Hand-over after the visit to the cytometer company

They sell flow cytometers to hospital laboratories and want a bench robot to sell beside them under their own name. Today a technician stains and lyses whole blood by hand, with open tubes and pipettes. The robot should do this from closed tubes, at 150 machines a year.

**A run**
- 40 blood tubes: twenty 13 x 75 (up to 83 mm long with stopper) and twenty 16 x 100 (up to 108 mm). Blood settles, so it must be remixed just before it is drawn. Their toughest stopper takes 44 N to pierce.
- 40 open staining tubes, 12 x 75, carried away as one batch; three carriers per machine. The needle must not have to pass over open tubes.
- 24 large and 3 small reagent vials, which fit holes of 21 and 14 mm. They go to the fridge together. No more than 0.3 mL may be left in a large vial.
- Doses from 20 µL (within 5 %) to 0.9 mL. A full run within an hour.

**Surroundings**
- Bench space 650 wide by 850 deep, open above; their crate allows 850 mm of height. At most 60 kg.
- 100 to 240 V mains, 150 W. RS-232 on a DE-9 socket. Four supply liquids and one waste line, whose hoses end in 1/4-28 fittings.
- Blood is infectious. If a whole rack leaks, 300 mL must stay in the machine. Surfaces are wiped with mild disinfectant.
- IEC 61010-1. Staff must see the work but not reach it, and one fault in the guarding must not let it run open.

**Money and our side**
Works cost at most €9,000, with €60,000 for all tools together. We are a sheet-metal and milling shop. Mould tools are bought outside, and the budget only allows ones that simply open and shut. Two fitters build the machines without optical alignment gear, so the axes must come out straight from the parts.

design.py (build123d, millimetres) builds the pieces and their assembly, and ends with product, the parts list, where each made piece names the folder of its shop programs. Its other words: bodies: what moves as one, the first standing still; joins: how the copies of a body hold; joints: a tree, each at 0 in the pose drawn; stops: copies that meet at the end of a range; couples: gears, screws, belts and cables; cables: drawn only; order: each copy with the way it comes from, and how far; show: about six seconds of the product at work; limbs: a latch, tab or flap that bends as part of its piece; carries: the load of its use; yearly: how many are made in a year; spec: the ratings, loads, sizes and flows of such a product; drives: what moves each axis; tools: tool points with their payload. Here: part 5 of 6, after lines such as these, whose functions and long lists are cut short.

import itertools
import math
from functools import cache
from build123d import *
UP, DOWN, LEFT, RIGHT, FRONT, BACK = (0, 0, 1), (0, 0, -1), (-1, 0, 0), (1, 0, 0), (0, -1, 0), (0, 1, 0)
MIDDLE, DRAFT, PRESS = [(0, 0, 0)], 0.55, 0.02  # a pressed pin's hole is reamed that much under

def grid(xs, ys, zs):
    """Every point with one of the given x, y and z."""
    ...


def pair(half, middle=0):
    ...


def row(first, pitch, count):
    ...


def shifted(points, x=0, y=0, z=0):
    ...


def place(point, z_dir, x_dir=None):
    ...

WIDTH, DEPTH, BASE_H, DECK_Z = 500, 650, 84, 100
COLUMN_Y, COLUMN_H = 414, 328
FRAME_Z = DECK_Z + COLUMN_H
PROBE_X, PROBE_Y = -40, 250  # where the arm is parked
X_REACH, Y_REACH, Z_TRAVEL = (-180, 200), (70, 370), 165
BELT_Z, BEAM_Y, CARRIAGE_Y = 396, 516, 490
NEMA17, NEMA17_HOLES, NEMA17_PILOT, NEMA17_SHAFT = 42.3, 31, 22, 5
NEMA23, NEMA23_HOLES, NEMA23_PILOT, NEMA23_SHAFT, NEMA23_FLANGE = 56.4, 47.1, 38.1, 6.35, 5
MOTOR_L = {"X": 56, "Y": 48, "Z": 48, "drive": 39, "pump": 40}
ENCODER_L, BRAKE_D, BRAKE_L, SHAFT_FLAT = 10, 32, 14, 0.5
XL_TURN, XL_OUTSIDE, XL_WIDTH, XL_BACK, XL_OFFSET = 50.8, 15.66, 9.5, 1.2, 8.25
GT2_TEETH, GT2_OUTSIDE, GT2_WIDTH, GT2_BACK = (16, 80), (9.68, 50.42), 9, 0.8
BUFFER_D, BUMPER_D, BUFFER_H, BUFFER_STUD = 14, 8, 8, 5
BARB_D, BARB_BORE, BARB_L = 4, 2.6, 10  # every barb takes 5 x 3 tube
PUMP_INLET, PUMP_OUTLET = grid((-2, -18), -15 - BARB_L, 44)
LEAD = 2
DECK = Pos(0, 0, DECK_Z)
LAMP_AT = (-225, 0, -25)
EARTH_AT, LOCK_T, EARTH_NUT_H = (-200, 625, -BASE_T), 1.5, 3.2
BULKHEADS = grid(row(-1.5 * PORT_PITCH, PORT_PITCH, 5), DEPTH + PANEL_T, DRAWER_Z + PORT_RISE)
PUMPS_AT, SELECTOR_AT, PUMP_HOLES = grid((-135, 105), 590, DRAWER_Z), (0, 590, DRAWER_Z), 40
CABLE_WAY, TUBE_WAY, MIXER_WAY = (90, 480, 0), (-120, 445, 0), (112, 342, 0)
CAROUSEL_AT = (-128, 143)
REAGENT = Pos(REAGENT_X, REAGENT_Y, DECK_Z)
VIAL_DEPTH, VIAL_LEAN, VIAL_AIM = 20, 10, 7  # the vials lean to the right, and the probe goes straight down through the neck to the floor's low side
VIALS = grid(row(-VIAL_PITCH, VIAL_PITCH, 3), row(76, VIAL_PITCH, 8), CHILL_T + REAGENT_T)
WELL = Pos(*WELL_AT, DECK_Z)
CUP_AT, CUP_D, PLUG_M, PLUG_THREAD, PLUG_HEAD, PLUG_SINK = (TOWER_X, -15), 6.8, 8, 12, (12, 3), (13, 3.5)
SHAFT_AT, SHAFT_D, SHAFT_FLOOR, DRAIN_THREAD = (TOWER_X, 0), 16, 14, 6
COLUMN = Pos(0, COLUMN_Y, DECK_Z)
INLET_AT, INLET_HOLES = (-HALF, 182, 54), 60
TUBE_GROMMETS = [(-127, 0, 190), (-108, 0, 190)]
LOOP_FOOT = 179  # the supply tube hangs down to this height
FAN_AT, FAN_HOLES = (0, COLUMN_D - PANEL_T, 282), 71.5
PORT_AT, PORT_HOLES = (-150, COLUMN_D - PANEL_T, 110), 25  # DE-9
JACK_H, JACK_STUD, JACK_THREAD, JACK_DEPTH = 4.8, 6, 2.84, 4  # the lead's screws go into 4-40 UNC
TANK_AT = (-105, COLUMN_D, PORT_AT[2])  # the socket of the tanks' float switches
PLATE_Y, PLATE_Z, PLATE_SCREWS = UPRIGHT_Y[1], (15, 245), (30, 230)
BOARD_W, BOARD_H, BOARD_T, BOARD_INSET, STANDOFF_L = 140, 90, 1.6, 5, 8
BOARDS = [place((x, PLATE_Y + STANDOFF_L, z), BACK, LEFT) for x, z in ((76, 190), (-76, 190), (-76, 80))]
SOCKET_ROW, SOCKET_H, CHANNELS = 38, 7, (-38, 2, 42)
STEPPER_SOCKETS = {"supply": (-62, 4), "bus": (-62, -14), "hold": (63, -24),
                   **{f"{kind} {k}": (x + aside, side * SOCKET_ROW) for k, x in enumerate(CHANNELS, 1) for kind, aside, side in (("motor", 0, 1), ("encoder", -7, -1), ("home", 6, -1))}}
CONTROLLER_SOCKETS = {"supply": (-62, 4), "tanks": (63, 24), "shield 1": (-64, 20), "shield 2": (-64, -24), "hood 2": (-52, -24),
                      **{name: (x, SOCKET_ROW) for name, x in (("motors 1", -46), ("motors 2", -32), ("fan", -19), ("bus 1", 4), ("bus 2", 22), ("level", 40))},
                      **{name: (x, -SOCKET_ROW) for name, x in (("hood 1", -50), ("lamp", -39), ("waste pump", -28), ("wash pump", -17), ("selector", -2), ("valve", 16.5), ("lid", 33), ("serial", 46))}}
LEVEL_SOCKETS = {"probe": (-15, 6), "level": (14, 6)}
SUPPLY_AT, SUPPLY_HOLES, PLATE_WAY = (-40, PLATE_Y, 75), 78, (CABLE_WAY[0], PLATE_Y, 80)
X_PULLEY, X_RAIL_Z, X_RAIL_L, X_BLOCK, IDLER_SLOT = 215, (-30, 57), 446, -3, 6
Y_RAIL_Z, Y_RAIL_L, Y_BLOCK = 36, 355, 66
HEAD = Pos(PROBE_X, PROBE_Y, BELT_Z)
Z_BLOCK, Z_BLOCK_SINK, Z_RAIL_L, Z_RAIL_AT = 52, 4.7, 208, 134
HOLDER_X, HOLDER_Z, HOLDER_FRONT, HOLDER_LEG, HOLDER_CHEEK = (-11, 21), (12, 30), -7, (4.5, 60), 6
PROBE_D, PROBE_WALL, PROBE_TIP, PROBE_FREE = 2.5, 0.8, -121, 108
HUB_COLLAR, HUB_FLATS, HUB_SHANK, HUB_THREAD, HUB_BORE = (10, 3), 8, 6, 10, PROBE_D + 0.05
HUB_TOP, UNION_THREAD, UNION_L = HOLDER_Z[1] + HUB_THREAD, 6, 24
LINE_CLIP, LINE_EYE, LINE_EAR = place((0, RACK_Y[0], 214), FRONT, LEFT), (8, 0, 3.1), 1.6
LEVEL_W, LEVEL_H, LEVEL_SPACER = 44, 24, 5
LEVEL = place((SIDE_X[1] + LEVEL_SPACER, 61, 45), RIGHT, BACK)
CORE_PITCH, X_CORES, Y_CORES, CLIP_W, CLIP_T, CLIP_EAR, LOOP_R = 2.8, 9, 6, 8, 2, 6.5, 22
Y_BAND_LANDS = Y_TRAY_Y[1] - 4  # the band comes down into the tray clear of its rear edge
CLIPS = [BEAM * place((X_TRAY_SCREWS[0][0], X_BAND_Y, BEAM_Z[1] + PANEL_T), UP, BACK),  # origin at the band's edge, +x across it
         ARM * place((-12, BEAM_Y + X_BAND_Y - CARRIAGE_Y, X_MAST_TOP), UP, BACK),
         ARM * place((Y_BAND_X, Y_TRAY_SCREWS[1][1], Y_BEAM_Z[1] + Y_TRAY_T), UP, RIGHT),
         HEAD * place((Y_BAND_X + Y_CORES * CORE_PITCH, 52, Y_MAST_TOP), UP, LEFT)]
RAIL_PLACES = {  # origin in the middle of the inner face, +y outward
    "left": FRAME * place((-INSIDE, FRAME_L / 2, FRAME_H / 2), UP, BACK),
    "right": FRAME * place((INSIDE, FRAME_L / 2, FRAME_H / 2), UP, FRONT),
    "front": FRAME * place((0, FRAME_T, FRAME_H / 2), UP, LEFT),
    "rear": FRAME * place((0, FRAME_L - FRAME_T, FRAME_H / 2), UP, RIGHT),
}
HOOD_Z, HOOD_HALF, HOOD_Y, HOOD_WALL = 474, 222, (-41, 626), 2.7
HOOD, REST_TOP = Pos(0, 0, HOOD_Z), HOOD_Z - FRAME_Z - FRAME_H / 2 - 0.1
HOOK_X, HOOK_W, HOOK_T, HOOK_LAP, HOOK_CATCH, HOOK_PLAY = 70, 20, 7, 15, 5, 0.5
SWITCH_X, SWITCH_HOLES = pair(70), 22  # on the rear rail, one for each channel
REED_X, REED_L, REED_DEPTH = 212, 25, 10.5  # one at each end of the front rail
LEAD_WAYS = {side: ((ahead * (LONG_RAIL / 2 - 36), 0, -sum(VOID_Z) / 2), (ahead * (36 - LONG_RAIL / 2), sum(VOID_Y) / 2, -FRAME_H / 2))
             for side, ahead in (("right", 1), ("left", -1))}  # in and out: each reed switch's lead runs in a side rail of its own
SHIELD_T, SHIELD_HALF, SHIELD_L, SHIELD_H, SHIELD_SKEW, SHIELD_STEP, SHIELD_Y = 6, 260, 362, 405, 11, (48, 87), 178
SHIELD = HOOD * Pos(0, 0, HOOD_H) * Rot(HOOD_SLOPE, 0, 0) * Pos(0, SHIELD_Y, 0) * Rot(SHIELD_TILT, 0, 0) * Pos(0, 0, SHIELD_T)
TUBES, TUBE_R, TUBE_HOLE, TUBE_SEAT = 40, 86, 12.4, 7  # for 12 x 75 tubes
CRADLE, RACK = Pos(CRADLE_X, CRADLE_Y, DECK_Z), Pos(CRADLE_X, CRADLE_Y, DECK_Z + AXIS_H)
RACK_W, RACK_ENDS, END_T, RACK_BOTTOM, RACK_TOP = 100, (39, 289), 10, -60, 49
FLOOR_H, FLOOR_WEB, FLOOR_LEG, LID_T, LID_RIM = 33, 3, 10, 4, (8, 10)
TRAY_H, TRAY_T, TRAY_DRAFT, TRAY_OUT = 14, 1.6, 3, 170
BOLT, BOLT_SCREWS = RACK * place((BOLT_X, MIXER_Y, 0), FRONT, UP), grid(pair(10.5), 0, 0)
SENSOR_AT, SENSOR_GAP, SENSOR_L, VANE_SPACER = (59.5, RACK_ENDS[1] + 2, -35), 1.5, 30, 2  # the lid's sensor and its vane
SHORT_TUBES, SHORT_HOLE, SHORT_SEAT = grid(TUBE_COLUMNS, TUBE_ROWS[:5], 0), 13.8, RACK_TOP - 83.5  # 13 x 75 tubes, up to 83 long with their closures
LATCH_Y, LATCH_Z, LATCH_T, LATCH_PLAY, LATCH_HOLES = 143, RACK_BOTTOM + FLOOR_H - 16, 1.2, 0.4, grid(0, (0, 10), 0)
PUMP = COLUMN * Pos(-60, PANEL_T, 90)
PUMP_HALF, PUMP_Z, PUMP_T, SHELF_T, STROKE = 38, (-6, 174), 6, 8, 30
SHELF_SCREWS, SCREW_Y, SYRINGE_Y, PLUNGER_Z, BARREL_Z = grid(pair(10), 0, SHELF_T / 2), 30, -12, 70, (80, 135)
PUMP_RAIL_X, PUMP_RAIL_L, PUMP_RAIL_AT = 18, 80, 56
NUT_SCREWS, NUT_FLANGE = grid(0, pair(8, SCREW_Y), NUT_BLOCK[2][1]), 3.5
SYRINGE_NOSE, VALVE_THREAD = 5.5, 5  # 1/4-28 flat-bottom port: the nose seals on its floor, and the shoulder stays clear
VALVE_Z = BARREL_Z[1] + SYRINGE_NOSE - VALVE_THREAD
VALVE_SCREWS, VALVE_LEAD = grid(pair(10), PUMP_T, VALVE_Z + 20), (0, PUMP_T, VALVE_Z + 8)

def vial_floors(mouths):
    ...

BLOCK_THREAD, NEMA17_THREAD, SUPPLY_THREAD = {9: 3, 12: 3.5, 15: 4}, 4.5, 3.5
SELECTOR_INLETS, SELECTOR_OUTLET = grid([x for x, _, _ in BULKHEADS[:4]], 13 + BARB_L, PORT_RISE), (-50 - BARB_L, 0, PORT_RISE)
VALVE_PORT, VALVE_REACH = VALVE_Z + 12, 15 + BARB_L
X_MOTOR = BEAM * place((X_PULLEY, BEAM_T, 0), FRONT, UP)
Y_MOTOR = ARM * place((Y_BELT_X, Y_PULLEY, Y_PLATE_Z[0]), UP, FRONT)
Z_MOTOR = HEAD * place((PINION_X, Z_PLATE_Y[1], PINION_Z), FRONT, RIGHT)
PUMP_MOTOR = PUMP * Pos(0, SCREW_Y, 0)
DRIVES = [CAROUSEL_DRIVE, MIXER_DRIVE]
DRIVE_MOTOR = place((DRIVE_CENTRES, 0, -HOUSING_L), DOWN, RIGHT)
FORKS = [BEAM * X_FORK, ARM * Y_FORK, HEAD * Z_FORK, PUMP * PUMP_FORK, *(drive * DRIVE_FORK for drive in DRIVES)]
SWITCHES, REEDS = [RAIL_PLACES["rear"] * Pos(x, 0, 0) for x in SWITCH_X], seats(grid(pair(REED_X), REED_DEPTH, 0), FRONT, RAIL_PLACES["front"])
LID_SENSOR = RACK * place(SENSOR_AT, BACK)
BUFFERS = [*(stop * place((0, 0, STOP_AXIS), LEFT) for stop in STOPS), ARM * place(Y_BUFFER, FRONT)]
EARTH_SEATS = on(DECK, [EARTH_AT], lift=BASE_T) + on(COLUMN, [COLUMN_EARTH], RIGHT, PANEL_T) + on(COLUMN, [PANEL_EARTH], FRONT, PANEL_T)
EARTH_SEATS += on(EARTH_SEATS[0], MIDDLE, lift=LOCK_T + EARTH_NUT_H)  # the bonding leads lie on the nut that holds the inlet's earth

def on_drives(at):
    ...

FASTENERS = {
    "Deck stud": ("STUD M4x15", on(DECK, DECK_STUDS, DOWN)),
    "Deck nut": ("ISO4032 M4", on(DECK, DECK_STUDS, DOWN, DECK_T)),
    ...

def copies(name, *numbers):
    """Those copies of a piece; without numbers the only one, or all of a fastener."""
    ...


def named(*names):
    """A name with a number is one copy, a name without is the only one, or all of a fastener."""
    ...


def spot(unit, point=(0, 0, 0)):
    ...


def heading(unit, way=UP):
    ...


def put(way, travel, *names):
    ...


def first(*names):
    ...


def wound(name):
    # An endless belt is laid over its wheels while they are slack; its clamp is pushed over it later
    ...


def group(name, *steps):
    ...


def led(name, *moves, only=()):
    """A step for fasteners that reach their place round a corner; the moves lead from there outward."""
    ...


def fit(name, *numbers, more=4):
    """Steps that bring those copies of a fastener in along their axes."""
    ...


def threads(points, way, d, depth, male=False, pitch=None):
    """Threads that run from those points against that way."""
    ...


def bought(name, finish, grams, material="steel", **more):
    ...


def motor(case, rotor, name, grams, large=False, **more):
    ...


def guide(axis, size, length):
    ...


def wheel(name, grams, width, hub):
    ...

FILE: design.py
ALUMINIUM, EXTRUDED, SHEET_ALUMINIUM, SHEET_STEEL, STAINLESS = "aluminium 6061-T6", "aluminium 6063-T6", "aluminium 5052-H32", "steel DC01", "stainless steel 303"
GREEN, WHITE, CREAM, BLACK = "#718d7d paint", "#dfe1da paint", "#ece9d6 paint", "#181516 paint"
MADE = [
    (SHEET_STEEL, GREEN, ["Base", "Pump drawer"]),
    (ALUMINIUM, GREEN, ["Deck"]),
    (SHEET_STEEL, WHITE, ["Column", "Rear panel", "Left side guard", "Right side guard"]),
    (SHEET_STEEL, "#b5b08c paint", ["Service panel"]),
    (SHEET_STEEL, "zinc steel", ["Bottom panel", "Board plate", "Supply cover", "Drive plate", "X cable tray", "X cable mast", "Y cable tray", "Y cable mast", "Lid vane"]),
    (ALUMINIUM, "aluminium", ["Upright", "X beam", "Frame bracket", "X carriage", "X belt clamp", "Y motor plate", "Y carriage", "Y belt clamp", "Z plate", "Stop block", "Drive housing", "Spindle cap",
                              "Carousel sleeve", "Rack sleeve", "Pulley collar", "Carousel hub", "Rack front", "Rack rear", "Rack floor", "Rack gusset", "Pump plate", "Pump shelf", "Nut block", "Hood bracket"]),
    (EXTRUDED, "aluminium", ["Y beam"]),
    (EXTRUDED, CREAM, ["Left frame rail", "Right frame rail", "Front frame rail", "Rear frame rail"]),
    ("ABS", "#ece9d6 plastic", ["Frame corner"]),
    ("PA12", "black plastic", ["Shield corner", "Shield glide", "Shield ledge"]),
    ("ABS", "white plastic", ["Rack insert"]),
    (ALUMINIUM, BLACK, ["Cradle block", "Cradle wall", "Rack lid", "Chill plate"]),
    (SHEET_ALUMINIUM, BLACK, ["Drive cover", "Cradle side"]),
    (SHEET_ALUMINIUM, WHITE, ["Name plate"]),
    (SHEET_ALUMINIUM, "aluminium", ["Carrier sole"]),
    ("ABS", "black plastic", ["Drip tray"]),
    ("acrylic", "#121416 plastic", ["Hood", "Hood hook"]),
    ("acrylic", "#454244 plastic", ["Shield"]),
    ("mild steel S235", BLACK, ["Top handle", "Side handle"]),
    ("acetal (POM)", "white plastic", ["Reagent block", "Probe holder"]),
    ("acetal (POM)", "black plastic", ["Hood rest"]),
    ("ABS", "#bccfae plastic", ["Carousel base", "Carousel tier"]),
    ("ABS", "#3c3d42 plastic", ["Carousel cap"]),
    (STAINLESS, "stainless steel", ["Z rack", "Spindle"]),
    ("stainless steel 304", "stainless steel", ["Home flag", "Z flag", "Code disc", "Lid grip"]),
    ("stainless steel 316", "stainless steel", ["Probe", "Probe point", "Probe hub"]),
    ("brass C360", "brass", ["Z pinion"]),
    ("stainless spring steel 301", "blackened steel", ["Lid latch"]),
    ("PP", "white plastic", ["Wash well"]),
    ("FR4", "green plastic", ["Stepper board", "Controller board", "Level board"]),
]
PIECES = {name: {"folder": name.lower().replace(" ", "_"), "material": material, "finish": finish} for material, finish, names in MADE for name in names}
PIECES["Trunnion collar"] = dict(PIECES["Pulley collar"])
PIECES["Probe hub"]["threads"] = threads([(0, 0, HUB_TOP - HOLDER_Z[0])], UP, HUB_SHANK, HUB_THREAD + 1, male=True)
PIECES |= {name: {"bought": standard_name} for name, (standard_name, _) in FASTENERS.items()}
for name in ("Handle screw", "Inlet screw", "Latch screw", "Cover screw", "Cradle side screw"):
    PIECES[name]["finish"] = "blackened steel"
for name in ("Valve screw", "Reed nut", "Probe nut", "Insert screw"):
    PIECES[name] |= {"material": "stainless steel A2", "finish": "stainless steel"}
PIECES["Deck stud"]["finish"] = GREEN
PUMP_THREADS = threads(grid(pair(PUMP_HOLES / 2), 0, 0), DOWN, 4, 7.5)
INDEX_BOLT = "solenoid index bolt 24 V 4 W, pin 6, stroke 5, out by its spring"
PIECES |= {
    **motor("X motor", "X rotor", "NEMA 23 stepper motor 56 mm, 1.8 deg, 1.26 N m, 2.8 A, 2.5 mH, with 500-line encoder", 760, large=True),
    **motor("Y motor", "Y rotor", "NEMA 17 stepper motor 48 mm, 1.8 deg, 0.44 N m, 1.2 A, with 500-line encoder", 390),
    **motor("Z motor", "Z rotor", "NEMA 17 stepper motor 48 mm, 1.8 deg, 0.59 N m, 2 A, 3 mH, with power-off brake 0.25 N m, 24 V 4 W, and 500-line encoder", 480),
    **motor("Drive motor", "Drive rotor", "NEMA 17 stepper motor 39 mm, 1.8 deg, 0.45 N m, 1.5 A", 280),
    **motor("Syringe motor", "Lead screw", "NEMA 17 stepper motor 40 mm, 0.42 N m, 1.2 A, with Tr8x2 screw", 320, threads=threads([(0, 0, 95)], UP, 8, 93, True, LEAD)),
    **guide("X", 15, X_RAIL_L), **guide("Y", 12, Y_RAIL_L), **guide("Z", 9, Z_RAIL_L), **guide("Syringe", 9, PUMP_RAIL_L),
    "Lead nut": bought("Tr8x2 flanged nut", "brass", 12, "bronze", threads=threads([(0, 0, NUT_FLANGE)], UP, 8, 15, pitch=LEAD)),
    "X pulley": wheel("XL timing pulley, 10 teeth, bore 6.35", 8, XL_WIDTH, 14),
    "Y pulley": wheel("XL timing pulley, 10 teeth, bore 5", 8, XL_WIDTH, 14),
    "Small pulley": wheel("GT2 timing pulley, 16 teeth, bore 5", 5, GT2_WIDTH, 14),
    "Large pulley": wheel("GT2 timing pulley, 80 teeth, bore 8", 68, GT2_WIDTH, 18),
    "Idler axle": bought("XL idler, 10 teeth, on ball bearings with M5 stud", "stainless steel", 9, "stainless steel", threads=threads([(0, 0, -XL_OFFSET)], UP, 5, 22, True)),
    "Idler wheel": bought("XL idler, 10 teeth, on ball bearings with M5 stud", "aluminium", 7, "aluminium"),
    "X belt": bought("XL timing belt, endless, 5.08 mm pitch, 9.5 wide, steel cord, 914 long", "black rubber", 22, "rubber"),
    "Y belt": bought("XL timing belt, endless, 5.08 mm pitch, 9.5 wide, steel cord, 813 long", "black rubber", 20, "rubber"),
    "Drive belt": bought("GT2 timing belt, endless, 9 wide, 216 long", "black rubber", 3, "rubber"),
    "Bearing outer ring": {"bought": "BEARING 608"}, "Bearing inner ring": {"bought": "BEARING 608"},
    "Top bearing outer ring": {"bought": "BEARING 6900"}, "Top bearing inner ring": {"bought": "BEARING 6900"},
    "Buffer": bought("polyurethane buffer 14 x 8, 90 Shore A, with M4 stud", "black rubber", 3, "rubber", threads=threads(MIDDLE, UP, 4, BUFFER_STUD, True)),
    "Z bumper": bought("stop pin 8 x 8 with M4 stud, steel core in polyurethane", "black rubber", 2, "rubber", threads=threads(MIDDLE, UP, 4, BUFFER_STUD, True)),
    "Square nut": bought("DIN 557 square nut M5", "zinc steel", 1.3, threads=threads(MIDDLE, DOWN, 5, 4)),
    "Foot": bought("rubber foot 26 x 14.5 with M5 stud", "black rubber", 14, "rubber", threads=threads(MIDDLE, UP, 5, 8, True)),
    "Home sensor": bought("slotted optical home switch, 5 V", "black plastic", 3, "PBT"),
    "Lamp": bought("panel LED lamp 8 mm, green, 24 V 0.3 W", "#16241a plastic", 5, "brass", threads=threads(MIDDLE, UP, 8, 10, True)),
    "Bulkhead union": bought("bulkhead union M8, 1/4-28 to barb for 3 mm bore", "white plastic", 2, "PP", threads=threads(MIDDLE, UP, 8, 10, True)),
    "Diaphragm pump": bought("diaphragm liquid pump 24 V 4 W, 100 mL/min, with built-in 2 bar relief valve", "grey plastic", 150, "PP", threads=PUMP_THREADS),
    "Selector valve": bought("manifold of four solenoid valves 24 V 2 W", "grey plastic", 260, "PEEK", threads=PUMP_THREADS),
    "Drain fitting": bought("barb fitting M6 with captive EPDM seal", "white plastic", 1, "PP", threads=threads(MIDDLE, UP, 6, DRAIN_THREAD, True)),
    "Cup plug": bought("screw plug M8 with hexagon socket and captive EPDM seal", "white plastic", 0.6, "PP", threads=threads(MIDDLE, UP, PLUG_M, PLUG_THREAD, True)),
    "Probe union": bought("PEEK union M6 flat-bottom, with flangeless nut and ferrule", "#c9b48a plastic", 2, "PEEK", threads=threads([(0, 0, -UNION_THREAD)], DOWN, HUB_SHANK, UNION_THREAD)),
    "Line clip": bought("lined P-clip 4 mm", "white plastic", 0.5, "PA6"),
    "Mains inlet": bought("IEC C14 inlet 250 V 4 A with filter, switch and two fuses", "black plastic", 70, "PA6"),
    "Power supply": bought("enclosed power supply 100-240 V to 24 V 6.5 A, 150 W", "aluminium", 480, "aluminium", threads=threads(grid(pair(SUPPLY_HOLES / 2), 0, 0), DOWN, 3, SUPPLY_THREAD)),
    "Fan": bought("fan 80 x 25, 24 V 1.5 W", "black plastic", 85, "PBT"),
    "Serial socket": bought("DE-9 panel socket with M3 nuts", "steel", 8, threads=threads(grid(pair(PORT_HOLES / 2), 0, 0), DOWN, 3, 4)),
    "Port screw": bought("D-sub jack screw, M3 x 6 male, 4-40 UNC female", "steel", 0.8,
                         threads=threads(MIDDLE, UP, 3, JACK_STUD, True) + threads([(0, 0, JACK_H)], UP, JACK_THREAD, JACK_DEPTH, pitch=0.635)),
    "Tank socket": bought("M8 panel socket, 4 poles", "steel", 8, "brass", threads=threads(MIDDLE, UP, 8, 10, True)),
    "Tube grommet": bought("grommet 12 x 7", "black rubber", 1, "rubber"),
    "Cable bush": bought("nylon push-in cable bush 5.5 x 4 x 6 with crush ribs", "black plastic", 0.1, "PA6"),  # drawn without its ribs
    "Deck bush": bought("nylon push-in sleeve 16 x 13.5 x 20 with crush ribs", "black plastic", 1.3, "PA6"),  # drawn without its ribs
    "Toothed washer": bought("DIN 6798 A toothed lock washer M4", "zinc steel", 0.2),
    "Cable grommet": bought("grommet 42 x 37", "black rubber", 4, "rubber"),
    "Wide clip": bought("flat cable clip, 25 wide", "white plastic", 1, "PA6"),
    "Narrow clip": bought("flat cable clip, 17 wide", "white plastic", 1, "PA6"),
    "Level spacer": bought("hex spacer M3 x 5, male-female", "brass", 1, "brass", threads=threads(MIDDLE, UP, 3, 5, True) + threads([(0, 0, LEVEL_SPACER)], UP, 3, 4.9)),
    "Plunger pin": bought("hex spacer M4 x 25, male-female", "stainless steel", 8, threads=threads(MIDDLE, UP, 4, 7, True) + threads([(0, 0, 25)], UP, 4, 9)),
    "Hood switch": bought("snap-action interlock switch 30 V 3 A, 2 mm overtravel", "black plastic", 7, "PBT"),
    "Shield switch": bought("reed switch in an M5 barrel, 30 V 0.5 A, closed by a magnet", "stainless steel", 3, "stainless steel", threads=threads([(0, 0, REED_L)], UP, 5, REED_L, True)),
    "Shield magnet": {"bought": "MAGNET 12x4", "finish": "black paint"}, "Side pad": {"bought": "FOOT 8x8"}, "Rear pad": {"bought": "FOOT 8x4"},
    "Index bolt": bought(INDEX_BOLT, "zinc steel", 140, threads=threads(BOLT_SCREWS, UP, 3, 5)), "Index pin": bought(INDEX_BOLT, "stainless steel", 20, "stainless steel"),
    "Lid sensor": bought("inductive proximity sensor M8 x 1, 24 V, NPN, 2 mm", "stainless steel", 10, "stainless steel", threads=threads([(0, 0, SENSOR_L)], UP, 8, SENSOR_L, True, 1)),
    "Vane spacer": bought("spacer 6 x 3.2 x 2", "stainless steel", 0.3, "stainless steel"),
    "Lid hinge": bought("butt hinge 40 x 20", "stainless steel", 9, "stainless steel"), "Lid hinge leaf": bought("butt hinge 40 x 20", "stainless steel", 6, "stainless steel"),
    "Syringe valve": bought("PTFE manifold of two solenoid valves 24 V 2.5 W, with pressure sensor", "white plastic", 90, "PTFE",
                            threads=threads(shifted(VALVE_SCREWS, y=-PUMP_T), BACK, 3, 8) + threads([(0, SYRINGE_Y, VALVE_Z)], DOWN, 6.35, VALVE_THREAD, pitch=0.907)),
    "Syringe barrel": bought("pump syringe 1 mL, 30 mm stroke, PTFE seal", "clear", 14, "glass", threads=threads([(0, 0, SYRINGE_NOSE)], UP, 6.35, SYRINGE_NOSE, True, 0.907)),
    "Syringe plunger": bought("pump syringe 1 mL, 30 mm stroke, PTFE seal", "stainless steel", 9, "stainless steel"),
}


def spindle_parts(k):
    return named(*(f"{name}-{k}" for name in ("Spindle", "Bearing inner ring", "Pulley collar", "Large pulley", "Large pulley set screw", "Code disc", "Spindle cap", "Disc screw, thread lock")))


def rotor_parts(k):
    return [f"{name}-{k}" for name in ("Drive rotor", "Small pulley", "Small pulley set screw")]


def carousel_parts(k):
    return [f"Carousel base-{k}", *copies("Carousel tier", 2 * k - 1, 2 * k), f"Carousel cap-{k}", *copies("Carousel screw", *row(4 * k - 3, 1, 4))]


def sensor(k, way):
    return [put(way, 20, f"Home sensor-{k}"), *fit("Fork screw", 2 * k - 1, 2 * k)]


def stop_steps(k, way):
    return [group(f"stop {k}", first(f"Stop block-{k}"), put(heading(BUFFERS[k - 1]), 10, f"Buffer-{k}")), put(way, 20, f"@stop {k}"), *fit("Stop screw", 2 * k - 1, 2 * k)]


def drive_steps(k, sleeve_name):
    """A rotary drive goes on behind its plate, and its spindle through from the front."""
    unit = DRIVES[k - 1]
    out, back = heading(unit), heading(unit, DOWN)
    top = [put(back, 50, "Top bearing outer ring", "Top bearing inner ring")] if k == 1 else []
    return [
        group(f"housing {k}", first(f"Drive housing-{k}"), *top, put(back, 45, sleeve_name), put(back, 12, f"Bearing outer ring-{k}", f"Bearing inner ring-{k}")),
        put(back, 90, f"@housing {k}"),
        group(f"motor plate {k}", first(f"Drive plate-{k}"), *sensor(4 + k, heading(unit, RIGHT)), put(out, 30, f"Drive motor-{k}", f"Drive rotor-{k}"),
              *fit("Drive motor screw", *row(4 * k - 3, 1, 4)), put(back, 25, f"Small pulley-{k}"), *fit("Small pulley set screw", k)),
        put(back, 90, f"@motor plate {k}"), *fit("Drive screw", *row(3 * k - 2, 1, 3)),
        put(out, 80, f"Spindle-{k}"), put(back, 35, f"Pulley collar-{k}"), put(back, 35, f"Large pulley-{k}"), *fit("Large pulley set screw", k, more=30), wound(f"Drive belt-{k}"),
        {"put": [f"Code disc-{k}"], "path": [heading(unit, move) for move in ((0, 0, -1.9), (9, 0, 0), (0, 0, -25))]}, put(back, 10, f"Spindle cap-{k}"), *fit("Disc screw, thread lock", k)]


def carousel_steps(k):
    base, low, high, cap = carousel_parts(k)[:4]
    return [group(f"carousel {k}", first(base), put(UP, 20, low), put(UP, 20, high), put(UP, 40, cap), *fit("Carousel screw", *row(4 * k - 3, 1, 4))),
            {"put": [f"@carousel {k}"], "path": [[0, 0, 12], [0, -260, 0]]}]


HOOD_UP = heading(SHIELD)
ORDER = [
    first("Base"), *fit("Deck stud"), *fit("Earth stud", 1), put(UP, 16, "Toothed washer-1"), *fit("Earth nut", 1), put(UP, 16, "Toothed washer-4"), *fit("Earth nut", 4),
    *(led(name, (0, 0, 6), (0, inward, 0), (0, 0, -40), only=only) for name, inward, only in (
        ("Foot clinch nut", 50, (1, 3)), ("Foot clinch nut", -50, (2, 4)), ("Bottom clinch nut", 50, (1,)), ("Bottom clinch nut", -50, (2,)))),
    led("Drawer clinch nut", (0, -50, 0), (0, 0, -90)),
    {"put": ["Deck-1"], "path": [[0, 0, -20], [0, 42, 0], [0, 0, -80]]}, *fit("Deck nut"), *fit("Reagent pin"), *fit("Foot dowel"),
    put(UP, 25, "Deck bush-1", "Deck bush-2"), put(FRONT, 25, "Lamp"), *fit("Lamp nut"),
    group("pumps", first("Pump drawer"), put(BACK, 25, *copies("Bulkhead union", 1, 2, 3, 4, 5)), *fit("Union nut", more=10),
          put(UP, 70, "Diaphragm pump-1", "Diaphragm pump-2", "Selector valve"), *fit("Pump screw")),
    put(BACK, 95, "@pumps"), *fit("Drawer screw"),
    *drive_steps(1, "Carousel sleeve"),
    group("hub", first("Carousel hub"), *fit("Drive pin")), put(UP, 20, "@hub"), *fit("Hub screw"),
    put(UP, 20, "Cradle side"), *fit("Cradle side screw"),
    group("mixer", first("Cradle wall"), put(BACK, 25, "Index bolt", "Index pin"), *fit("Bolt screw"), put(BACK, 20, "Lid sensor"), *fit("Sensor nut", more=20), *drive_steps(2, "Rack sleeve"),
          group("rack floor", first("Rack rear"), put(FRONT, 10, "Rack floor"), *fit("Floor screw", 3, 4), put(UP, 10, "Rack gusset-1", "Rack gusset-2"), *fit("Gusset screw")),
          put(FRONT, 20, "@rack floor"), *fit("Flange screw"),
          group("rack front", first("Rack front"), *fit("Trunnion"), put(FRONT, 16, "Trunnion collar"), put(FRONT, 12, "Bearing outer ring-3", "Bearing inner ring-3")),
          put(FRONT, 10, "@rack front"), *fit("Floor screw", 1, 2),
          group("carrier", first("Rack insert"), put(DOWN, 10, "Carrier sole"), *fit("Insert screw")), put(UP, 115, "@carrier"),
          group("lid", first("Rack lid"), *fit("Keeper pin"), put(UP, 10, "Lid grip")), put(UP, 20, "@lid"), put(UP, 10, "Lid hinge", "Lid hinge leaf"), *fit("Lid hinge screw"),
          put(LEFT, 12, "Lid latch"), *fit("Latch screw"), put(RIGHT, 10, "Vane spacer-1", "Vane spacer-2"), put(RIGHT, 25, "Lid vane"), *fit("Vane screw"),
          put(FRONT, 20, "Cradle block")),
    put(UP, 60, "@mixer"), *fit("Block screw"), *fit("Wall screw"), put(UP, 145, "Drive cover"), *fit("Cover screw"), put(RIGHT, TRAY_OUT, "Drip tray"),
    group("well", first("Wash well"), put(DOWN, 12, "Drain fitting", "Cup plug")), put(UP, 30, "@well"), *fit("Well screw"),
    group("uprights", first("Upright-1"), *fit("Beam dowel", 1)), put(UP, 20, "@uprights"),
    group("right upright", first("Upright-2"), *fit("Beam dowel", 2)), put(UP, 20, "@right upright"), *fit("Upright screw"),
    group("boards", first("Board plate"), *fit("Standoff"), put(BACK, 8, "Cable grommet"), put(FRONT, 10, "Power supply"), *fit("Supply washer"), *fit("Supply screw"),
          put(BACK, 10, "Stepper board-1", "Stepper board-2", "Controller board"), *fit("Board screw"),
          group("supply cover", first("Supply cover"), *fit("Roof clinch nut", more=-8)), put(FRONT, 40, "@supply cover"), *fit("Roof screw")),
    put(BACK, 70, "@boards"), *fit("Plate screw"),
    group("syringe pump", first("Pump plate"), put(BACK, 10, "Cable bush-3"), put(BACK, 10, "Syringe rail"), *fit("Pump rail screw"), put(UP, 60, "Syringe block"), *sensor(4, BACK),
          group("nut block", first("Nut block"), put(UP, 18, "Lead nut"), *fit("Nut screw"), put(LEFT, 8, "Home flag-3"), *fit("Flag screw", 5, 6)),
          put(BACK, 30, "@nut block"), *fit("Pump block screw"), put(FRONT, 30, "Plunger pin"),
          group("screw motor", first("Pump shelf"), put(DOWN, 100, "Syringe motor", "Lead screw"), *fit("Pump motor screw")), put(DOWN, 100, "@screw motor"), *fit("Shelf screw")),
    group("column", first("Column"), *fit("Column clinch nut"), *fit("Rear clinch nut"), *fit("Inlet clinch nut"), *fit("Service stud"), put(RIGHT, 12, "Service panel"), *fit("Service nut"),
          *fit("Earth stud", 2), put(RIGHT, 16, "Toothed washer-2"), *fit("Earth nut", 2),
          put(LEFT, 40, "Mains inlet"), *fit("Inlet screw"), put(FRONT, 8, "Tube grommet-1", "Tube grommet-2"), put(BACK, 40, "@syringe pump"), *fit("Pump fixing screw, thread lock"),
          group("syringe", first("Syringe valve"), put(DOWN, 12, "Syringe barrel", "Syringe plunger")), put(FRONT, 15, "@syringe"), *fit("Valve screw"), *fit("Plunger screw"),
          group("left guard", first("Left side guard"), *fit("Guard stud", 1, 2, 3)), put(FRONT, 14, "@left guard"),
          group("right guard", first("Right side guard"), *fit("Guard stud", 4, 5, 6)), put(FRONT, 14, "@right guard"), *fit("Guard nut")),
    put(UP, 400, "@column"), *fit("Column screw"),
    group("x axis", first("X beam"), put(BACK, 10, "Cable bush-1"), put(BACK, 10, "Frame bracket-1", "Frame bracket-2"), *fit("Bracket screw"), put(FRONT, 12, "X rail-1", "X rail-2"), *fit("X rail screw"),
          put(RIGHT, 320, "X block-1", "X block-2"), *stop_steps(1, FRONT), *stop_steps(2, FRONT), *sensor(1, FRONT),
          group("x motor", first("X motor", "X rotor"), put(FRONT, 25, "X pulley"), *fit("X set screw")), put(BACK, 35, "@x motor"), *fit("X motor screw"),
          put(FRONT, 25, "Idler axle-1", "Idler wheel-1"), *fit("Idler washer", 1), *fit("Idler nut"), wound("X belt-1")),
    {"put": ["@x axis"], "path": [[0, -10, 0], [0, 0, 150]]}, *fit("Beam screw"),
    group("arm", first("X carriage"),
          group("x clamp", first("X belt clamp"), put(UP, 8, "Home flag-1"), *fit("Flag screw", 1, 2)), put(BACK, 10, "@x clamp"), *fit("X clamp screw"),
          group("y motor", first("Y motor plate"), put(DOWN, 30, "Y motor", "Y rotor"), *fit("Y motor screw"), put(UP, 20, "Y pulley"), *fit("Y set screw")),
          put(FRONT, 10, "@y motor"), *fit("Y plate screw"),
          group("y beam", first("Y beam"), put(RIGHT, 10, "Y rail"), *fit("Y rail screw"), *sensor(2, RIGHT)), put(FRONT, 10, "@y beam"), *fit("Y beam screw"),
          put(FRONT, 35, "Square nut"), *fit("Idler washer", 2), put(DOWN, 25, "Idler axle-2", "Idler wheel-2"), wound("Y belt-1")),
    {"put": ["@arm"], "path": [[0, -16, 0], [0, 0, 160]]}, *fit("X block screw", more=55), put(FRONT, 10, "Buffer-4"),
    group("head", first("Y carriage"), put(LEFT, 10, "Y block"), *fit("Y block screw"),
          put(UP, 8, "Home flag-2"), *fit("Flag screw", 3, 4), put(RIGHT, 10, "Level spacer-1", "Level spacer-2"), put(RIGHT, 8, "Level board"), *fit("Level screw"),
          group("z plate", first("Z plate"), put(BACK, 10, "Cable bush-2"), put(FRONT, 10, "Z block"), *fit("Z block screw"), *sensor(3, FRONT)),
          put(FRONT, 10, "@z plate"), *fit("Side screw"),
          put(BACK, 70, "Z motor", "Z rotor"), *fit("Z motor screw"),
          group("z rack", first("Z rack"), put(BACK, 10, "Z rail"), *fit("Z rail screw"), put(BACK, 10, "Z bumper-1")), put(DOWN, 270, "@z rack"), put(BACK, 10, "Z bumper-2"),
          put(FRONT, 20, "Z pinion"), *fit("Z set screw"),
          put(FRONT, 20, "Probe holder"), *fit("Holder screw"), put(FRONT, 25, "Z flag"), *fit("Z flag screw"), put(FRONT, 10, "Line clip"), *fit("Line clip screw")),
    put(FRONT, 310, "@head"), *stop_steps(3, RIGHT), put(DOWN, 25, "Y belt clamp"), *fit("Y clamp screw"),
    put(UP, 10, "X cable tray", "Y cable tray"), *fit("X tray screw"), *fit("Y tray screw, thread lock"), put(UP, 8, "Wide clip-1", "Narrow clip-1"), *fit("Tray clip screw"),
    group("x mast", first("X cable mast"), *fit("Mast clinch nut", 1)), put(UP, 10, "@x mast"), *fit("X mast screw"),
    group("y mast", first("Y cable mast"), *fit("Mast clinch nut", 2)), put(UP, 60, "@y mast"), *fit("Y mast screw"), put(UP, 8, "Wide clip-2", "Narrow clip-2"), *fit("Mast clip screw"),
    group("probe", first("Probe hub"), put(DOWN, 60, "Probe"), put(DOWN, 10, "Probe point")), put(DOWN, 40, "@probe"), *fit("Probe nut"), put(UP, 12, "Probe union"),
    group("front of frame", first("Front frame rail"), put(RIGHT, 32, "Frame corner-4"), put(LEFT, 32, "Frame corner-3"),
          put(BACK, 15, "Hood rest-1", "Hood rest-2", "Shield switch-1", "Shield switch-2"), *fit("Rest screw", 1, 2, 3, 4), *fit("Reed nut", more=8), put(FRONT, 5, "Name plate")),
    group("rear of frame", first("Rear frame rail"), put(RIGHT, 32, "Frame corner-1"), put(LEFT, 32, "Frame corner-2"),
          put(FRONT, 15, "Hood bracket-1", "Hood bracket-2", "Hood switch-1", "Hood switch-2", "Rear pad-1", "Rear pad-2"), *fit("Rest screw", 5, 6, 7, 8), *fit("Switch screw")),
    group("right rail", first("Right frame rail"), put(LEFT, 10, "Cable bush-4"), put(DOWN, 10, "Cable bush-5")),
    group("left rail", first("Left frame rail"), put(RIGHT, 10, "Cable bush-6"), put(DOWN, 10, "Cable bush-7")),
    group("frame", first("@front of frame"), put(BACK, 32, "@left rail"), put(BACK, 32, "@right rail"), put(BACK, 32, "@rear of frame"), *fit("Corner screw")),
    put(UP, 240, "@frame"), *fit("Frame washer", more=-6), *fit("Frame screw", 1, 2), led("Frame screw", (-30, 0, 0), (0, 12, 0), (0, 0, 60), only=(3, 4)),
    *fit("Guard screw"), put(RIGHT, 5, "Side pad-1", "Side pad-2"), put(LEFT, 5, "Side pad-3", "Side pad-4"),
    group("rear panel", first("Rear panel"), put(FRONT, 12, "Fan", "Serial socket"), *fit("Fan screw"), *fit("Fan nut"), put(BACK, 10, *copies("Port screw", 1, 2)),
          put(BACK, 20, "Tank socket"), *fit("Tank socket nut"), *fit("Earth stud", 3), put(FRONT, 16, "Toothed washer-3"), *fit("Earth nut", 3)),
    put(BACK, 35, "@rear panel"), *fit("Rear screw"),
    put(DOWN, 25, "Bottom panel"), *fit("Bottom screw"), put(DOWN, 12, *copies("Foot", 1, 2, 3, 4)),
    group("hood", first("Hood"), put(BACK, 10, "Hood hook-1", "Hood hook-2")),
    {"put": ["@hood"], "turn": {"at": spot(HOOD, (0, HOOD_Y[0], 0)), "axis": list(RIGHT), "angle": 1.5}, "path": [[0, HOOK_CATCH + 1, 0], [0, 0, 240]]}, *fit("Hood washer"), *fit("Hood screw"),
    group("reagents", first("Chill plate"), put(UP, 10, "Reagent block"), *fit("Reagent screw")), {"put": ["@reagents"], "path": [[0, 0, 12], [0, -350, 0]]},
    *carousel_steps(1), *carousel_steps(2), *carousel_steps(3),
    group("shield", first("Shield"), put(heading(SHIELD, FRONT), 18, "Shield corner-1", "Shield corner-2"), put(heading(SHIELD * Rot(SHIELD_SKEW, 0, 0), FRONT), 18, "Shield glide-1", "Shield glide-2"),
          put(RIGHT, 10, "Shield ledge-1"), put(LEFT, 10, "Shield ledge-2"), put(heading(SHIELD, DOWN), 10, "Shield magnet-1", "Shield magnet-2"),
          put(HOOD_UP, 10, "Top handle"), put(LEFT, 10, "Side handle-1"), put(RIGHT, 10, "Side handle-2"), *fit("Handle washer"), *fit("Handle spring washer"), *fit("Handle screw")),
    put(HOOD_UP, 430, "@shield"),
]


MOTOR_CABLE, SIGNAL_CABLE, POWER_CABLE, TUBING, PROBE_LINE = (2.8, "black rubber"), (2.4, "grey plastic"), (3.4, "#b0281e plastic"), (5, "white plastic"), (2.4, "white plastic")
SUPPLY = COLUMN * place(SUPPLY_AT, FRONT, RIGHT)
PANELS = {"arm": (COLUMN * BOARDS[0], STEPPER_SOCKETS), "deck": (COLUMN * BOARDS[1], STEPPER_SOCKETS), "main": (COLUMN * BOARDS[2], CONTROLLER_SOCKETS), "head": (HEAD * LEVEL, LEVEL_SOCKETS)}
BUNDLE = [(u, v) for v in row(-4, 4, 4) for u in row(-6, 4, 4)]  # places side by side in the grommet and the deck's hole


def laid(body, *corners, radius=11):
    """Points and headings of a run on one body through those corners, each rounded."""
    corners = [Vector(*corner) for corner in corners]
    legs = [b - a for a, b in itertools.pairwise(corners)]
    room = [leg.length / (1 if k in (0, len(legs) - 1) and len(legs) > 1 else 2) for k, leg in enumerate(legs)]
    points = [(corners[0], legs[0])]
    for corner, (a, b), limit in zip(corners[1:], itertools.pairwise(legs), itertools.pairwise(room)):
        back = min(radius * math.tan(math.radians(a.get_angle(b) / 2)), *limit)
        points += [(corner - a.normalized() * back, a), (corner + b.normalized() * back, b)]
    points.append((corners[-1], legs[-1]))
    kept = [points[0], *(now for before, now in itertools.pairwise(points) if (now[0] - before[0]).length > 0.5)]
    return [[body, [round(v, 2) for v in at], [round(v, 4) for v in way.normalized()]] for at, way in kept]


def cable(kind, *runs):
    return {"d": kind[0], "finish": kind[1], "through": [point for run in runs for point in run]}


def fixed(kind, *corners):
    return cable(kind, laid("frame", *corners))


def twin(*runs):
    """The two wires of a two-core lead, side by side along one run, or each along its own."""
    return [{"d": 1.2, "finish": finish, "through": [[body, [round(v + aside, 2) for v in at], way] for body, at, way in run["through"]]}
            for run, (finish, aside) in zip(runs * 2, (("#b0281e plastic", 0.45), ("black plastic", -0.45)))]


def via(start, *moves):
    """Corners from a start; each move gives new values of x, y or z."""
    corners = [list(start)]
    for move in moves:
        corners.append([move.get(axis, old) for axis, old in zip("xyz", corners[-1])])
    return corners


def toward(end):
    """Makes the moves that bring the named axes to that point's values."""
    return lambda axes: {axis: end["xyz".index(axis)] for axis in axes}


def socket(panel, name):
    unit, sockets = PANELS[panel]
    return spot(unit, (*sockets[name], BOARD_T + SOCKET_H))


def motor_socket(unit, length, size=NEMA17):
    return spot(unit, (0, size / 2 + 1, 5.5 - length))


def encoder_socket(unit, length, size=NEMA17):
    return spot(unit, (0, size / 2 - 4, -length - ENCODER_L / 2))


def layer(k):
    """Behind the boards each cable has a plane of its own."""
    return COLUMN_Y + PLATE_Y + STANDOFF_L + 24 + 3 * k


def jumper(kind, k, start, end, *moves):
    """From one socket out to a layer, along it and into another."""
    return fixed(kind, *via(start, {"y": layer(k)}, *moves, toward(end)("xz"), toward(end)("y")))


def forward(kind, k, start, *moves, down=None):
    """From a socket through the board plate's grommet, and down through the deck to that height."""
    (u, v), (x, y, z) = BUNDLE[k], spot(COLUMN, PLATE_WAY)
    turns = [{"z": z + v}] if abs(start[2] - z - v) > 20 else []
    drop = [{"y": CABLE_WAY[1] - v}, {"z": down}] if down else []
    return fixed(kind, *via(start, {"y": layer(k)}, *turns, {"x": x + u, "z": z + v}, *drop, *moves))


def x_band(k, start, *moves):
    """One core of the band from the column to the X carriage: its run on the frame, and where it leaves the mast's clip."""
    tray, mast = (spot(clip, ((k + 0.5) * CORE_PITCH, 0, CORE_PITCH / 2)) for clip in CLIPS[:2])
    moves = moves or ({"y": layer(k)}, {"z": 362}, {"x": -35})
    return laid("frame", *via(start, *moves, {"y": tray[1]}, {"z": tray[2]}, {"x": (PROBE_X + X_REACH[1]) / 2 - 7})), mast


def y_band(j, start, *moves):
    """One core of both bands: its runs as far as the head, and where it leaves the head's clip."""
    run, mast = x_band(X_CORES - Y_CORES + j, start, *moves)
    tray, head = (spot(clip, ((n + 0.5) * CORE_PITCH, 0, CORE_PITCH / 2)) for clip, n in zip(CLIPS[2:], (j, Y_CORES - 1 - j)))
    return run + laid("x carriage", *via(mast, {"x": tray[0]}, {"y": CARRIAGE_Y - 4}, {"y": CARRIAGE_Y + Y_BAND_LANDS, "z": tray[2]}, {"y": (PROBE_Y + Y_REACH[0]) / 2 + 47})), head


def to_y_motor(kind, k, name, end):
    run, mast = x_band(k, socket("arm", name))
    moves = {"x": PROBE_X - 26}, {"y": CARRIAGE_Y - 5}, {"x": PROBE_X + 3 + 3 * k, "z": mast[2] - 25}, toward(end)("z"), toward(end)("y"), toward(end)("x")
    return cable(kind, run, laid("x carriage", *via(mast, *moves)))


def to_head(kind, j, start, *moves):
    run, clip = y_band(j, start)
    return cable(kind, run, laid("y carriage", *via(clip, *moves)))


def down_the_rack(aside, *moves):
    """From the foot of the free loop through the line clip, which takes the loop's pull."""
    x, y, z = spot(HEAD * LINE_CLIP, Vector(LINE_EYE) + (aside, 0, 0))
    return via((x - 3, y, z + 30), {"x": x, "z": z + 8}, {"z": BELT_Z + 100}, *moves)


def arm_cables():
    x_motor, x_encoder = toward(motor_socket(X_MOTOR, MOTOR_L["X"], NEMA23)), toward(encoder_socket(X_MOTOR, MOTOR_L["X"], NEMA23))
    z_motor, z_encoder = toward(motor_socket(Z_MOTOR, MOTOR_L["Z"])), toward(encoder_socket(Z_MOTOR, MOTOR_L["Z"] + BRAKE_L))
    z_brake = toward(spot(Z_MOTOR, (0, BRAKE_D / 2, -MOTOR_L["Z"] - BRAKE_L / 2)))
    x_home, y_home, z_home, level = toward(spot(FORKS[0])), toward(spot(FORKS[1], (0, 6.7, 4))), toward(spot(FORKS[2])), toward(socket("head", "level"))
    run, mast = x_band(2, socket("arm", "home 2"))
    lead, nut = socket("head", "probe"), toward(spot(HEAD, (-4, 0, HOLDER_Z[1] + 2)))
    return [
        fixed(MOTOR_CABLE, *via(socket("arm", "motor 1"), x_motor("y"), x_motor("z"), x_motor("x"))),
        fixed(SIGNAL_CABLE, *via(socket("arm", "encoder 1"), x_encoder("y"), x_encoder("z"), x_encoder("x"))),
        fixed(SIGNAL_CABLE, *via(socket("arm", "home 1"), {"y": layer(9)}, {"z": 368}, {"x": -195}, x_home("xz"), x_home("y"))),
        to_y_motor(MOTOR_CABLE, 0, "motor 2", motor_socket(Y_MOTOR, MOTOR_L["Y"])),
        to_y_motor(SIGNAL_CABLE, 1, "encoder 2", encoder_socket(Y_MOTOR, MOTOR_L["Y"])),
        cable(SIGNAL_CABLE, run, laid("x carriage", *via(mast, y_home("x"), y_home("y"), y_home("z")))),
        to_head(SIGNAL_CABLE, 0, socket("arm", "encoder 3"), z_encoder("y"), z_encoder("x"), z_encoder("z")),
        *twin(to_head(SIGNAL_CABLE, 1, socket("arm", "hold"), z_brake("y"), z_brake("x"), z_brake("z"))),
        to_head(MOTOR_CABLE, 2, socket("arm", "motor 3"), z_motor("y"), z_motor("x"), z_motor("z")),
        to_head(SIGNAL_CABLE, 3, socket("main", "level"), level("y"), {"x": PROBE_X + 13}, level("z"), level("x")),
        to_head(SIGNAL_CABLE, 4, socket("arm", "home 3"), {"y": PROBE_Y + 68}, {"x": PROBE_X + 13}, {"z": BELT_Z + 82}, z_home("xz"), z_home("y")),
        cable((1.4, "#b0281e plastic"), laid("y carriage", *via(lead, {"x": PROBE_X + 13}, {"z": BELT_Z + 126}, {"x": PROBE_X - 14}, {"z": BELT_Z + 140}), radius=6),
              laid("z slide", *down_the_rack(-1.2, {"x": PROBE_X - 10, "y": PROBE_Y, "z": BELT_Z + 70}, nut("z"), nut("x")), radius=6)),
    ]


def deck_cables():
    """The leads of pumps and selector lie in bights, which let their drawer come out."""
    carousel, rack, syringe = (toward(motor_socket(unit, MOTOR_L[kind])) for unit, kind in (*((at, "drive") for at in on_drives(DRIVE_MOTOR)), (PUMP_MOTOR, "pump")))
    carousel_home, rack_home, syringe_home = (toward(spot(FORKS[k], at)) for k, at in ((4, (-3.5, 4.6, 8)), (5, (-3.5, 4.6, 8)), (3, (0, -6.7, 4))))
    wash, waste = (toward(spot(DECK * Pos(*at), (45, -14, 24))) for at in PUMPS_AT)
    selector, lamp, valve = toward(spot(DECK * Pos(*SELECTOR_AT), (36, -10, 40))), toward(spot(DECK * Pos(*LAMP_AT), (0, 18, 0))), toward(spot(PUMP, (0, 0, VALVE_LEAD[2])))
    bolt, lid = toward(spot(BOLT, (-14, 0, -20))), toward(spot(LID_SENSOR, (0, 0, SENSOR_L)))
    bush = lambda u, v: {"x": MIXER_WAY[0] + u, "y": MIXER_WAY[1] + v}
    return [
        forward(MOTOR_CABLE, 0, socket("deck", "motor 1"), {"y": 260}, {"x": -70}, carousel("yz"), carousel("x"), down=64),
        forward(SIGNAL_CABLE, 1, socket("deck", "home 1"), {"y": 160}, {"x": 0, **carousel_home("yz")}, carousel_home("x"), down=60),
        forward(MOTOR_CABLE, 2, socket("deck", "motor 2"), {"y": 410}, bush(0, 0) | rack("y"), rack("z"), rack("x"), down=56),
        forward(SIGNAL_CABLE, 3, socket("deck", "home 2"), {"y": 420}, bush(-4, 0), {"z": 130}, {"x": 100, "y": 360, "z": 160}, rack_home("yz"), rack_home("x"), down=68),
        *twin(forward(SIGNAL_CABLE, 12, socket("deck", "hold"), {"y": 430}, bush(0, 4), {"z": 125}, {**bolt("xy"), "z": 150}, bolt("z"), down=76)),
        forward(SIGNAL_CABLE, 13, socket("main", "lid"), {"y": 440}, bush(4, 0), {"z": 120}, {"x": 130, "y": 362, "z": 153}, {"x": 195}, lid("xz"), lid("y"), down=72),
        *twin(forward(SIGNAL_CABLE, 4, socket("main", "wash pump"), wash("x"), wash("y"), down=wash("z")["z"])),
        *twin(forward(SIGNAL_CABLE, 7, socket("main", "waste pump"), {"x": 210}, {"y": 545}, waste("x"), waste("y"), down=waste("z")["z"])),
        forward(POWER_CABLE, 5, socket("main", "selector"), {"x": -20}, {"y": 525}, selector("x"), selector("y"), down=selector("z")["z"]),
        *twin(forward(SIGNAL_CABLE, 6, socket("main", "lamp"), {"y": 420}, {"x": -212, "y": 300}, {"y": 80, **lamp("xz")}, lamp("y"), down=44)),
        forward(MOTOR_CABLE, 8, socket("deck", "motor 3"), {"y": 486}, syringe("xz"), syringe("y")),
        forward(SIGNAL_CABLE, 9, socket("deck", "home 3"), {"y": 482}, {"x": -100, **syringe_home("z")}, syringe_home("y"), syringe_home("x")),
        forward(POWER_CABLE, 10, socket("main", "valve"), {"y": 490}, {"z": 303}, valve("x"), {"y": 433}, valve("z"), valve("y")),
    ]

def supply_cables():
    live, neutral, earth, minus, _, plus, _ = (toward(spot(SUPPLY, (-72, v, 15))) for v in row(-28.5, 9.5, 7))
    pins = [spot(COLUMN * place(INLET_AT, LEFT, UP), (u, v, -32)) for u, v in ((8, -6), (8, 6), (-12, 0))]
    lug, stud = (spot(EARTH_SEATS[k], (0, -2, LOCK_T)) for k in (0, 3))
    wall_stud, panel_stud = (spot(seat, (0, 0, 7)) for seat in EARTH_SEATS[1:3])
    serial, fan_lead = spot(COLUMN * place(PORT_AT, FRONT, RIGHT), (0, 0, 12)), spot(COLUMN * place(FAN_AT, FRONT, RIGHT), (-28, -40, 20))
    through_window = lambda x, y, z: ({"x": x}, {"y": y, "z": z}, {"x": -135})
    green = (2.5, "#7fae2e plastic")
    return [
        fixed((2.5, "#6b3e26 plastic"), *via(pins[0], *through_window(-200, 500, 152), live("xz"), live("y"))),
        fixed((2.5, "#2857b0 plastic"), *via(pins[1], *through_window(-196, 505, 158), neutral("xz"), neutral("y"))),
        fixed(green, *via(pins[2], {"x": lug[0]}, {"y": lug[1] - 30, "z": lug[2]}, {"y": lug[1]})),
        fixed(green, *via(stud, {"y": 575}, *through_window(-185, 510, 166)[1:], earth("xz"), earth("y"))),
        fixed(green, *via(stud, {"x": -222, "y": wall_stud[1] + 22}, {"z": wall_stud[2] - 25}, toward(wall_stud)("xz"), {"y": wall_stud[1] + 2})),
        fixed(green, *via(stud, {"x": -172}, {"z": panel_stud[2] - 20}, toward(panel_stud)("yz"), {"x": panel_stud[0] + 2})),
        fixed((1.6, green[1]), *via(spot(SUPPLY, (-72, -9.5, 15)), {"y": 517}, minus("xz"), minus("y"))),
        forward(POWER_CABLE, 11, socket("main", "supply"), {"y": 511}, plus("xz"), plus("y")),
        fixed((2.5, "black rubber"), *via(socket("main", "supply"), {"y": layer(14)}, {"x": PLATE_WAY[0], "z": DECK_Z + PLATE_WAY[2] + 12.5}, {"y": 514}, minus("xz"), minus("y"))),
        *(jumper(POWER_CABLE, 1, socket("main", f"motors {k}"), socket(panel, "supply")) for k, panel in ((1, "arm"), (2, "deck"))),
        *(jumper(SIGNAL_CABLE, 0, socket("main", f"bus {k}"), socket(panel, "bus")) for k, panel in ((1, "arm"), (2, "deck"))),
        jumper(SIGNAL_CABLE, 3, socket("main", "serial"), serial),
        jumper(SIGNAL_CABLE, 2, socket("main", "tanks"), spot(COLUMN * place(TANK_AT, BACK), (0, 0, -14))),
        *twin(fixed(SIGNAL_CABLE, *via(socket("main", "fan"), toward(fan_lead)("y"), {**toward(fan_lead)("x"), "z": 300}, toward(fan_lead)("z")))),
    ]


def interlock_cables():
    """Each switch has a lead and a plug of its own; the shield's two channels run on opposite sides of the frame."""
    wire = lambda *corners: cable((1.2, "black plastic"), laid("frame", *corners, radius=5))
    leads = []
    for k, (switch, middle) in enumerate(zip(SWITCHES, SWITCH_X), 1):
        hood = toward(socket("main", f"hood {k}"))
        leads += twin(*(wire(*via(spot(switch, (x, -5, -12)), {"z": FRAME_Z}, {"x": middle, "z": FRAME_Z - 20}, {"z": 320}, {"y": layer(17)}, hood("z"), hood("x"), hood("y"))) for x in (4, -4)))
    for k, (reed, side, across) in enumerate(zip(REEDS, LEAD_WAYS, (340, 250)), 1):
        way_in, way_out, plug = (toward(at) for at in (*(spot(RAIL_PLACES[side], point) for point in LEAD_WAYS[side]), socket("main", f"shield {k}")))
        leads += twin(wire(*via(spot(reed, (0, 0, REED_L)), {"y": -18}, way_in("yz"), way_out("x"), way_out("y"), {"z": across}, {"y": layer(14 + k)}, *map(plug, "zxy" if k == 1 else "xzy"))))
    return leads


def tubes():
    """Tube 5 x 3 on every barb, in bights under the deck for the drawer. The probe line climbs all the way from the column's wall, so that a leak runs back there."""
    (wash_in, wash_out), (waste_in, waste_out) = ([spot(DECK * Pos(*at), barb) for barb in (PUMP_INLET, PUMP_OUTLET)] for at in PUMPS_AT)
    unions, selector = [spot(DECK, (x, y - 10 - BARB_L, z)) for x, y, z in BULKHEADS], DECK * Pos(*SELECTOR_AT)
    left, right = (spot(PUMP, (x, SYRINGE_Y, VALVE_PORT)) for x in pair(VALVE_REACH))
    loop, line = (toward(spot(COLUMN, at)) for at in TUBE_GROMMETS)
    run, clip = y_band(Y_CORES - 1, left, line("x"), line("z"), {"y": 432}, {"y": 540, "z": 320}, {"z": 356}, {"x": -46})
    supply = via(wash_out, {"y": 525}, {"x": -215}, {"y": TUBE_WAY[1]}, {"x": TUBE_WAY[0]}, {"z": 120}, loop("xz"), {"y": COLUMN_Y - 15}, {"z": 260})
    hanging = via(supply[-1], {"z": LOOP_FOOT}, {"x": right[0] + 16}, {"z": 260})
    bent = lambda *corners: laid("frame", *corners, radius=15)
    hose = lambda start, *moves: cable(TUBING, bent(*via(start, *moves)))
    return [
        *(hose(union, toward(spot(selector, inlet))("y")) for union, inlet in zip(unions, SELECTOR_INLETS)),
        hose(spot(selector, SELECTOR_OUTLET), {"x": -77}, {"y": 545}, *map(toward(wash_in), "xzy")),
        cable((TUBING[0], "black rubber"), bent(*supply), laid("frame", *hanging, radius=50)[1:-1], bent(*via(hanging[-1], toward(right)("yz"), toward(right)("x")))),
        cable(PROBE_LINE, run, laid("y carriage", *via(clip, {"y": PROBE_Y + 70}, {"z": BELT_Z + 140})),
              laid("z slide", *down_the_rack(0.8, {"x": PROBE_X, "y": PROBE_Y, "z": BELT_Z + 75}, {"z": BELT_Z + HUB_TOP + UNION_L - UNION_THREAD}))),
        hose(spot(WELL, (*SHAFT_AT, -10 - BARB_L)), {"z": 30}, {"x": 180, "y": 440}, {"y": 530}, *map(toward(waste_in), "xzy")),
        hose(waste_out, {"y": 545}, *map(toward(unions[4]), ("xz", "y"))),
    ]


def joint(name, kind, on_body, moves, unit, axis, **more):
    return {"name": name, "type": kind, "on": on_body, "moves": moves, "at": spot(unit), "axis": list(axis), **more}


def pressed(name, into, *numbers):
    return [[copy, into, "press"] for copy in copies(name, *numbers)]


def reach(x, y):
    return {"x": x - PROBE_X, "y": y - PROBE_Y}


def dip(z):
    return {"z": z - BELT_Z - PROBE_TIP}


BLOOD_TUBE, VIAL = spot(RACK, SHORT_TUBES[7]), spot(REAGENT * Pos(VIAL_AIM, 0, 0), vial_floors(VIALS)[11])
WASTE, WASH = spot(WELL * Pos(0, -2, 0), (*SHAFT_AT, SHAFT_FLOOR + 10)), spot(WELL, (*CUP_AT, PLUG_SINK[1] + PLUG_THREAD + 1.5))
STAINING_TUBE = (CAROUSEL_AT[0], CAROUSEL_AT[1] + TUBE_R)
DRIVE_RATIO = GT2_TEETH[1] / GT2_TEETH[0]
LATCH_ROOT, LATCH_BEND = RACK_BOTTOM + FLOOR_H - LATCH_Z, 3

product = {
    "name": "Flow cytometry sample preparation workstation (pipetting robot)",
    "yearly": 150,
    "pieces": PIECES,
    "bodies": {
        "frame": ["Base-1"],
        "x carriage": named("X carriage", "X block-1", "X block-2", "X belt clamp", "X block screw", "X clamp screw", "Home flag-1", "Flag screw-1", "Flag screw-2",
                            "Y beam", "Y beam screw", "Y motor plate", "Y plate screw", "Y motor", "Y motor screw", "Y belt", "Y rail", "Y rail screw", "Idler axle-2",
                            "Idler washer-2", "Square nut", "Stop block-3", "Stop screw-5", "Stop screw-6", "Buffer-3", "Buffer-4", "Home sensor-2", "Fork screw-3", "Fork screw-4",
                            "X cable mast", "X mast screw", "Y cable tray", "Y tray screw, thread lock", "Wide clip-2", "Narrow clip-1", "Mast clip screw-1", "Mast clinch nut-1", "Tray clip screw-2"),
        "x rotor": named("X rotor", "X pulley", "X set screw"),
        "x idler": ["Idler wheel-1"],
        "y carriage": named("Y carriage", "Y block", "Y block screw", "Y belt clamp", "Y clamp screw", "Home flag-2", "Flag screw-3", "Flag screw-4", "Z plate", "Side screw", "Cable bush-2",
                            "Z block", "Z block screw", "Z motor", "Z motor screw", "Home sensor-3", "Fork screw-5", "Fork screw-6", "Level spacer-1", "Level spacer-2", "Level board", "Level screw",
                            "Y cable mast", "Y mast screw", "Narrow clip-2", "Mast clip screw-2", "Mast clinch nut-2"),
        "y rotor": named("Y rotor", "Y pulley", "Y set screw"),
        "y idler": ["Idler wheel-2"],
        "z slide": named("Z rack", "Z rail", "Z rail screw", "Z bumper-1", "Z bumper-2", "Probe holder", "Holder screw", "Z flag", "Z flag screw",
                         "Probe hub", "Probe", "Probe point", "Probe nut", "Probe union", "Line clip", "Line clip screw"),
        "z rotor": named("Z rotor", "Z pinion", "Z set screw"),
        "carousel": spindle_parts(1) + named("Top bearing inner ring", "Carousel hub", "Hub screw", "Drive pin") + carousel_parts(1) + carousel_parts(2) + carousel_parts(3),
        "carousel rotor": rotor_parts(1),
        "rack": spindle_parts(2) + named("Rack front", "Rack rear", "Rack floor", "Rack gusset-1", "Rack gusset-2", "Trunnion", "Trunnion collar", "Bearing inner ring-3", "Flange screw", "Floor screw", "Gusset screw",
                                         "Lid hinge", "Lid hinge screw-1", "Lid hinge screw-2", "Latch screw", "Lid latch"),
        "rack rotor": rotor_parts(2),
        "lid": named("Rack lid", "Lid grip", "Keeper pin", "Lid hinge leaf", "Lid hinge screw-3", "Lid hinge screw-4", "Lid vane", "Vane spacer-1", "Vane spacer-2", "Vane screw"),
        "carrier": named("Rack insert", "Carrier sole", "Insert screw"),
        "index pin": ["Index pin-1"],
        "tray": ["Drip tray-1"],
        "plunger": named("Nut block", "Syringe block", "Pump block screw", "Lead nut", "Nut screw", "Home flag-3", "Flag screw-5", "Flag screw-6", "Plunger pin", "Plunger screw", "Syringe plunger"),
        "lead screw": ["Lead screw-1"],
        "shield": named("Shield", "Shield corner-1", "Shield corner-2", "Shield glide-1", "Shield glide-2", "Top handle", "Side handle-1", "Side handle-2",
                        "Shield ledge-1", "Shield ledge-2", "Shield magnet-1", "Shield magnet-2", "Handle washer", "Handle spring washer", "Handle screw"),
    },
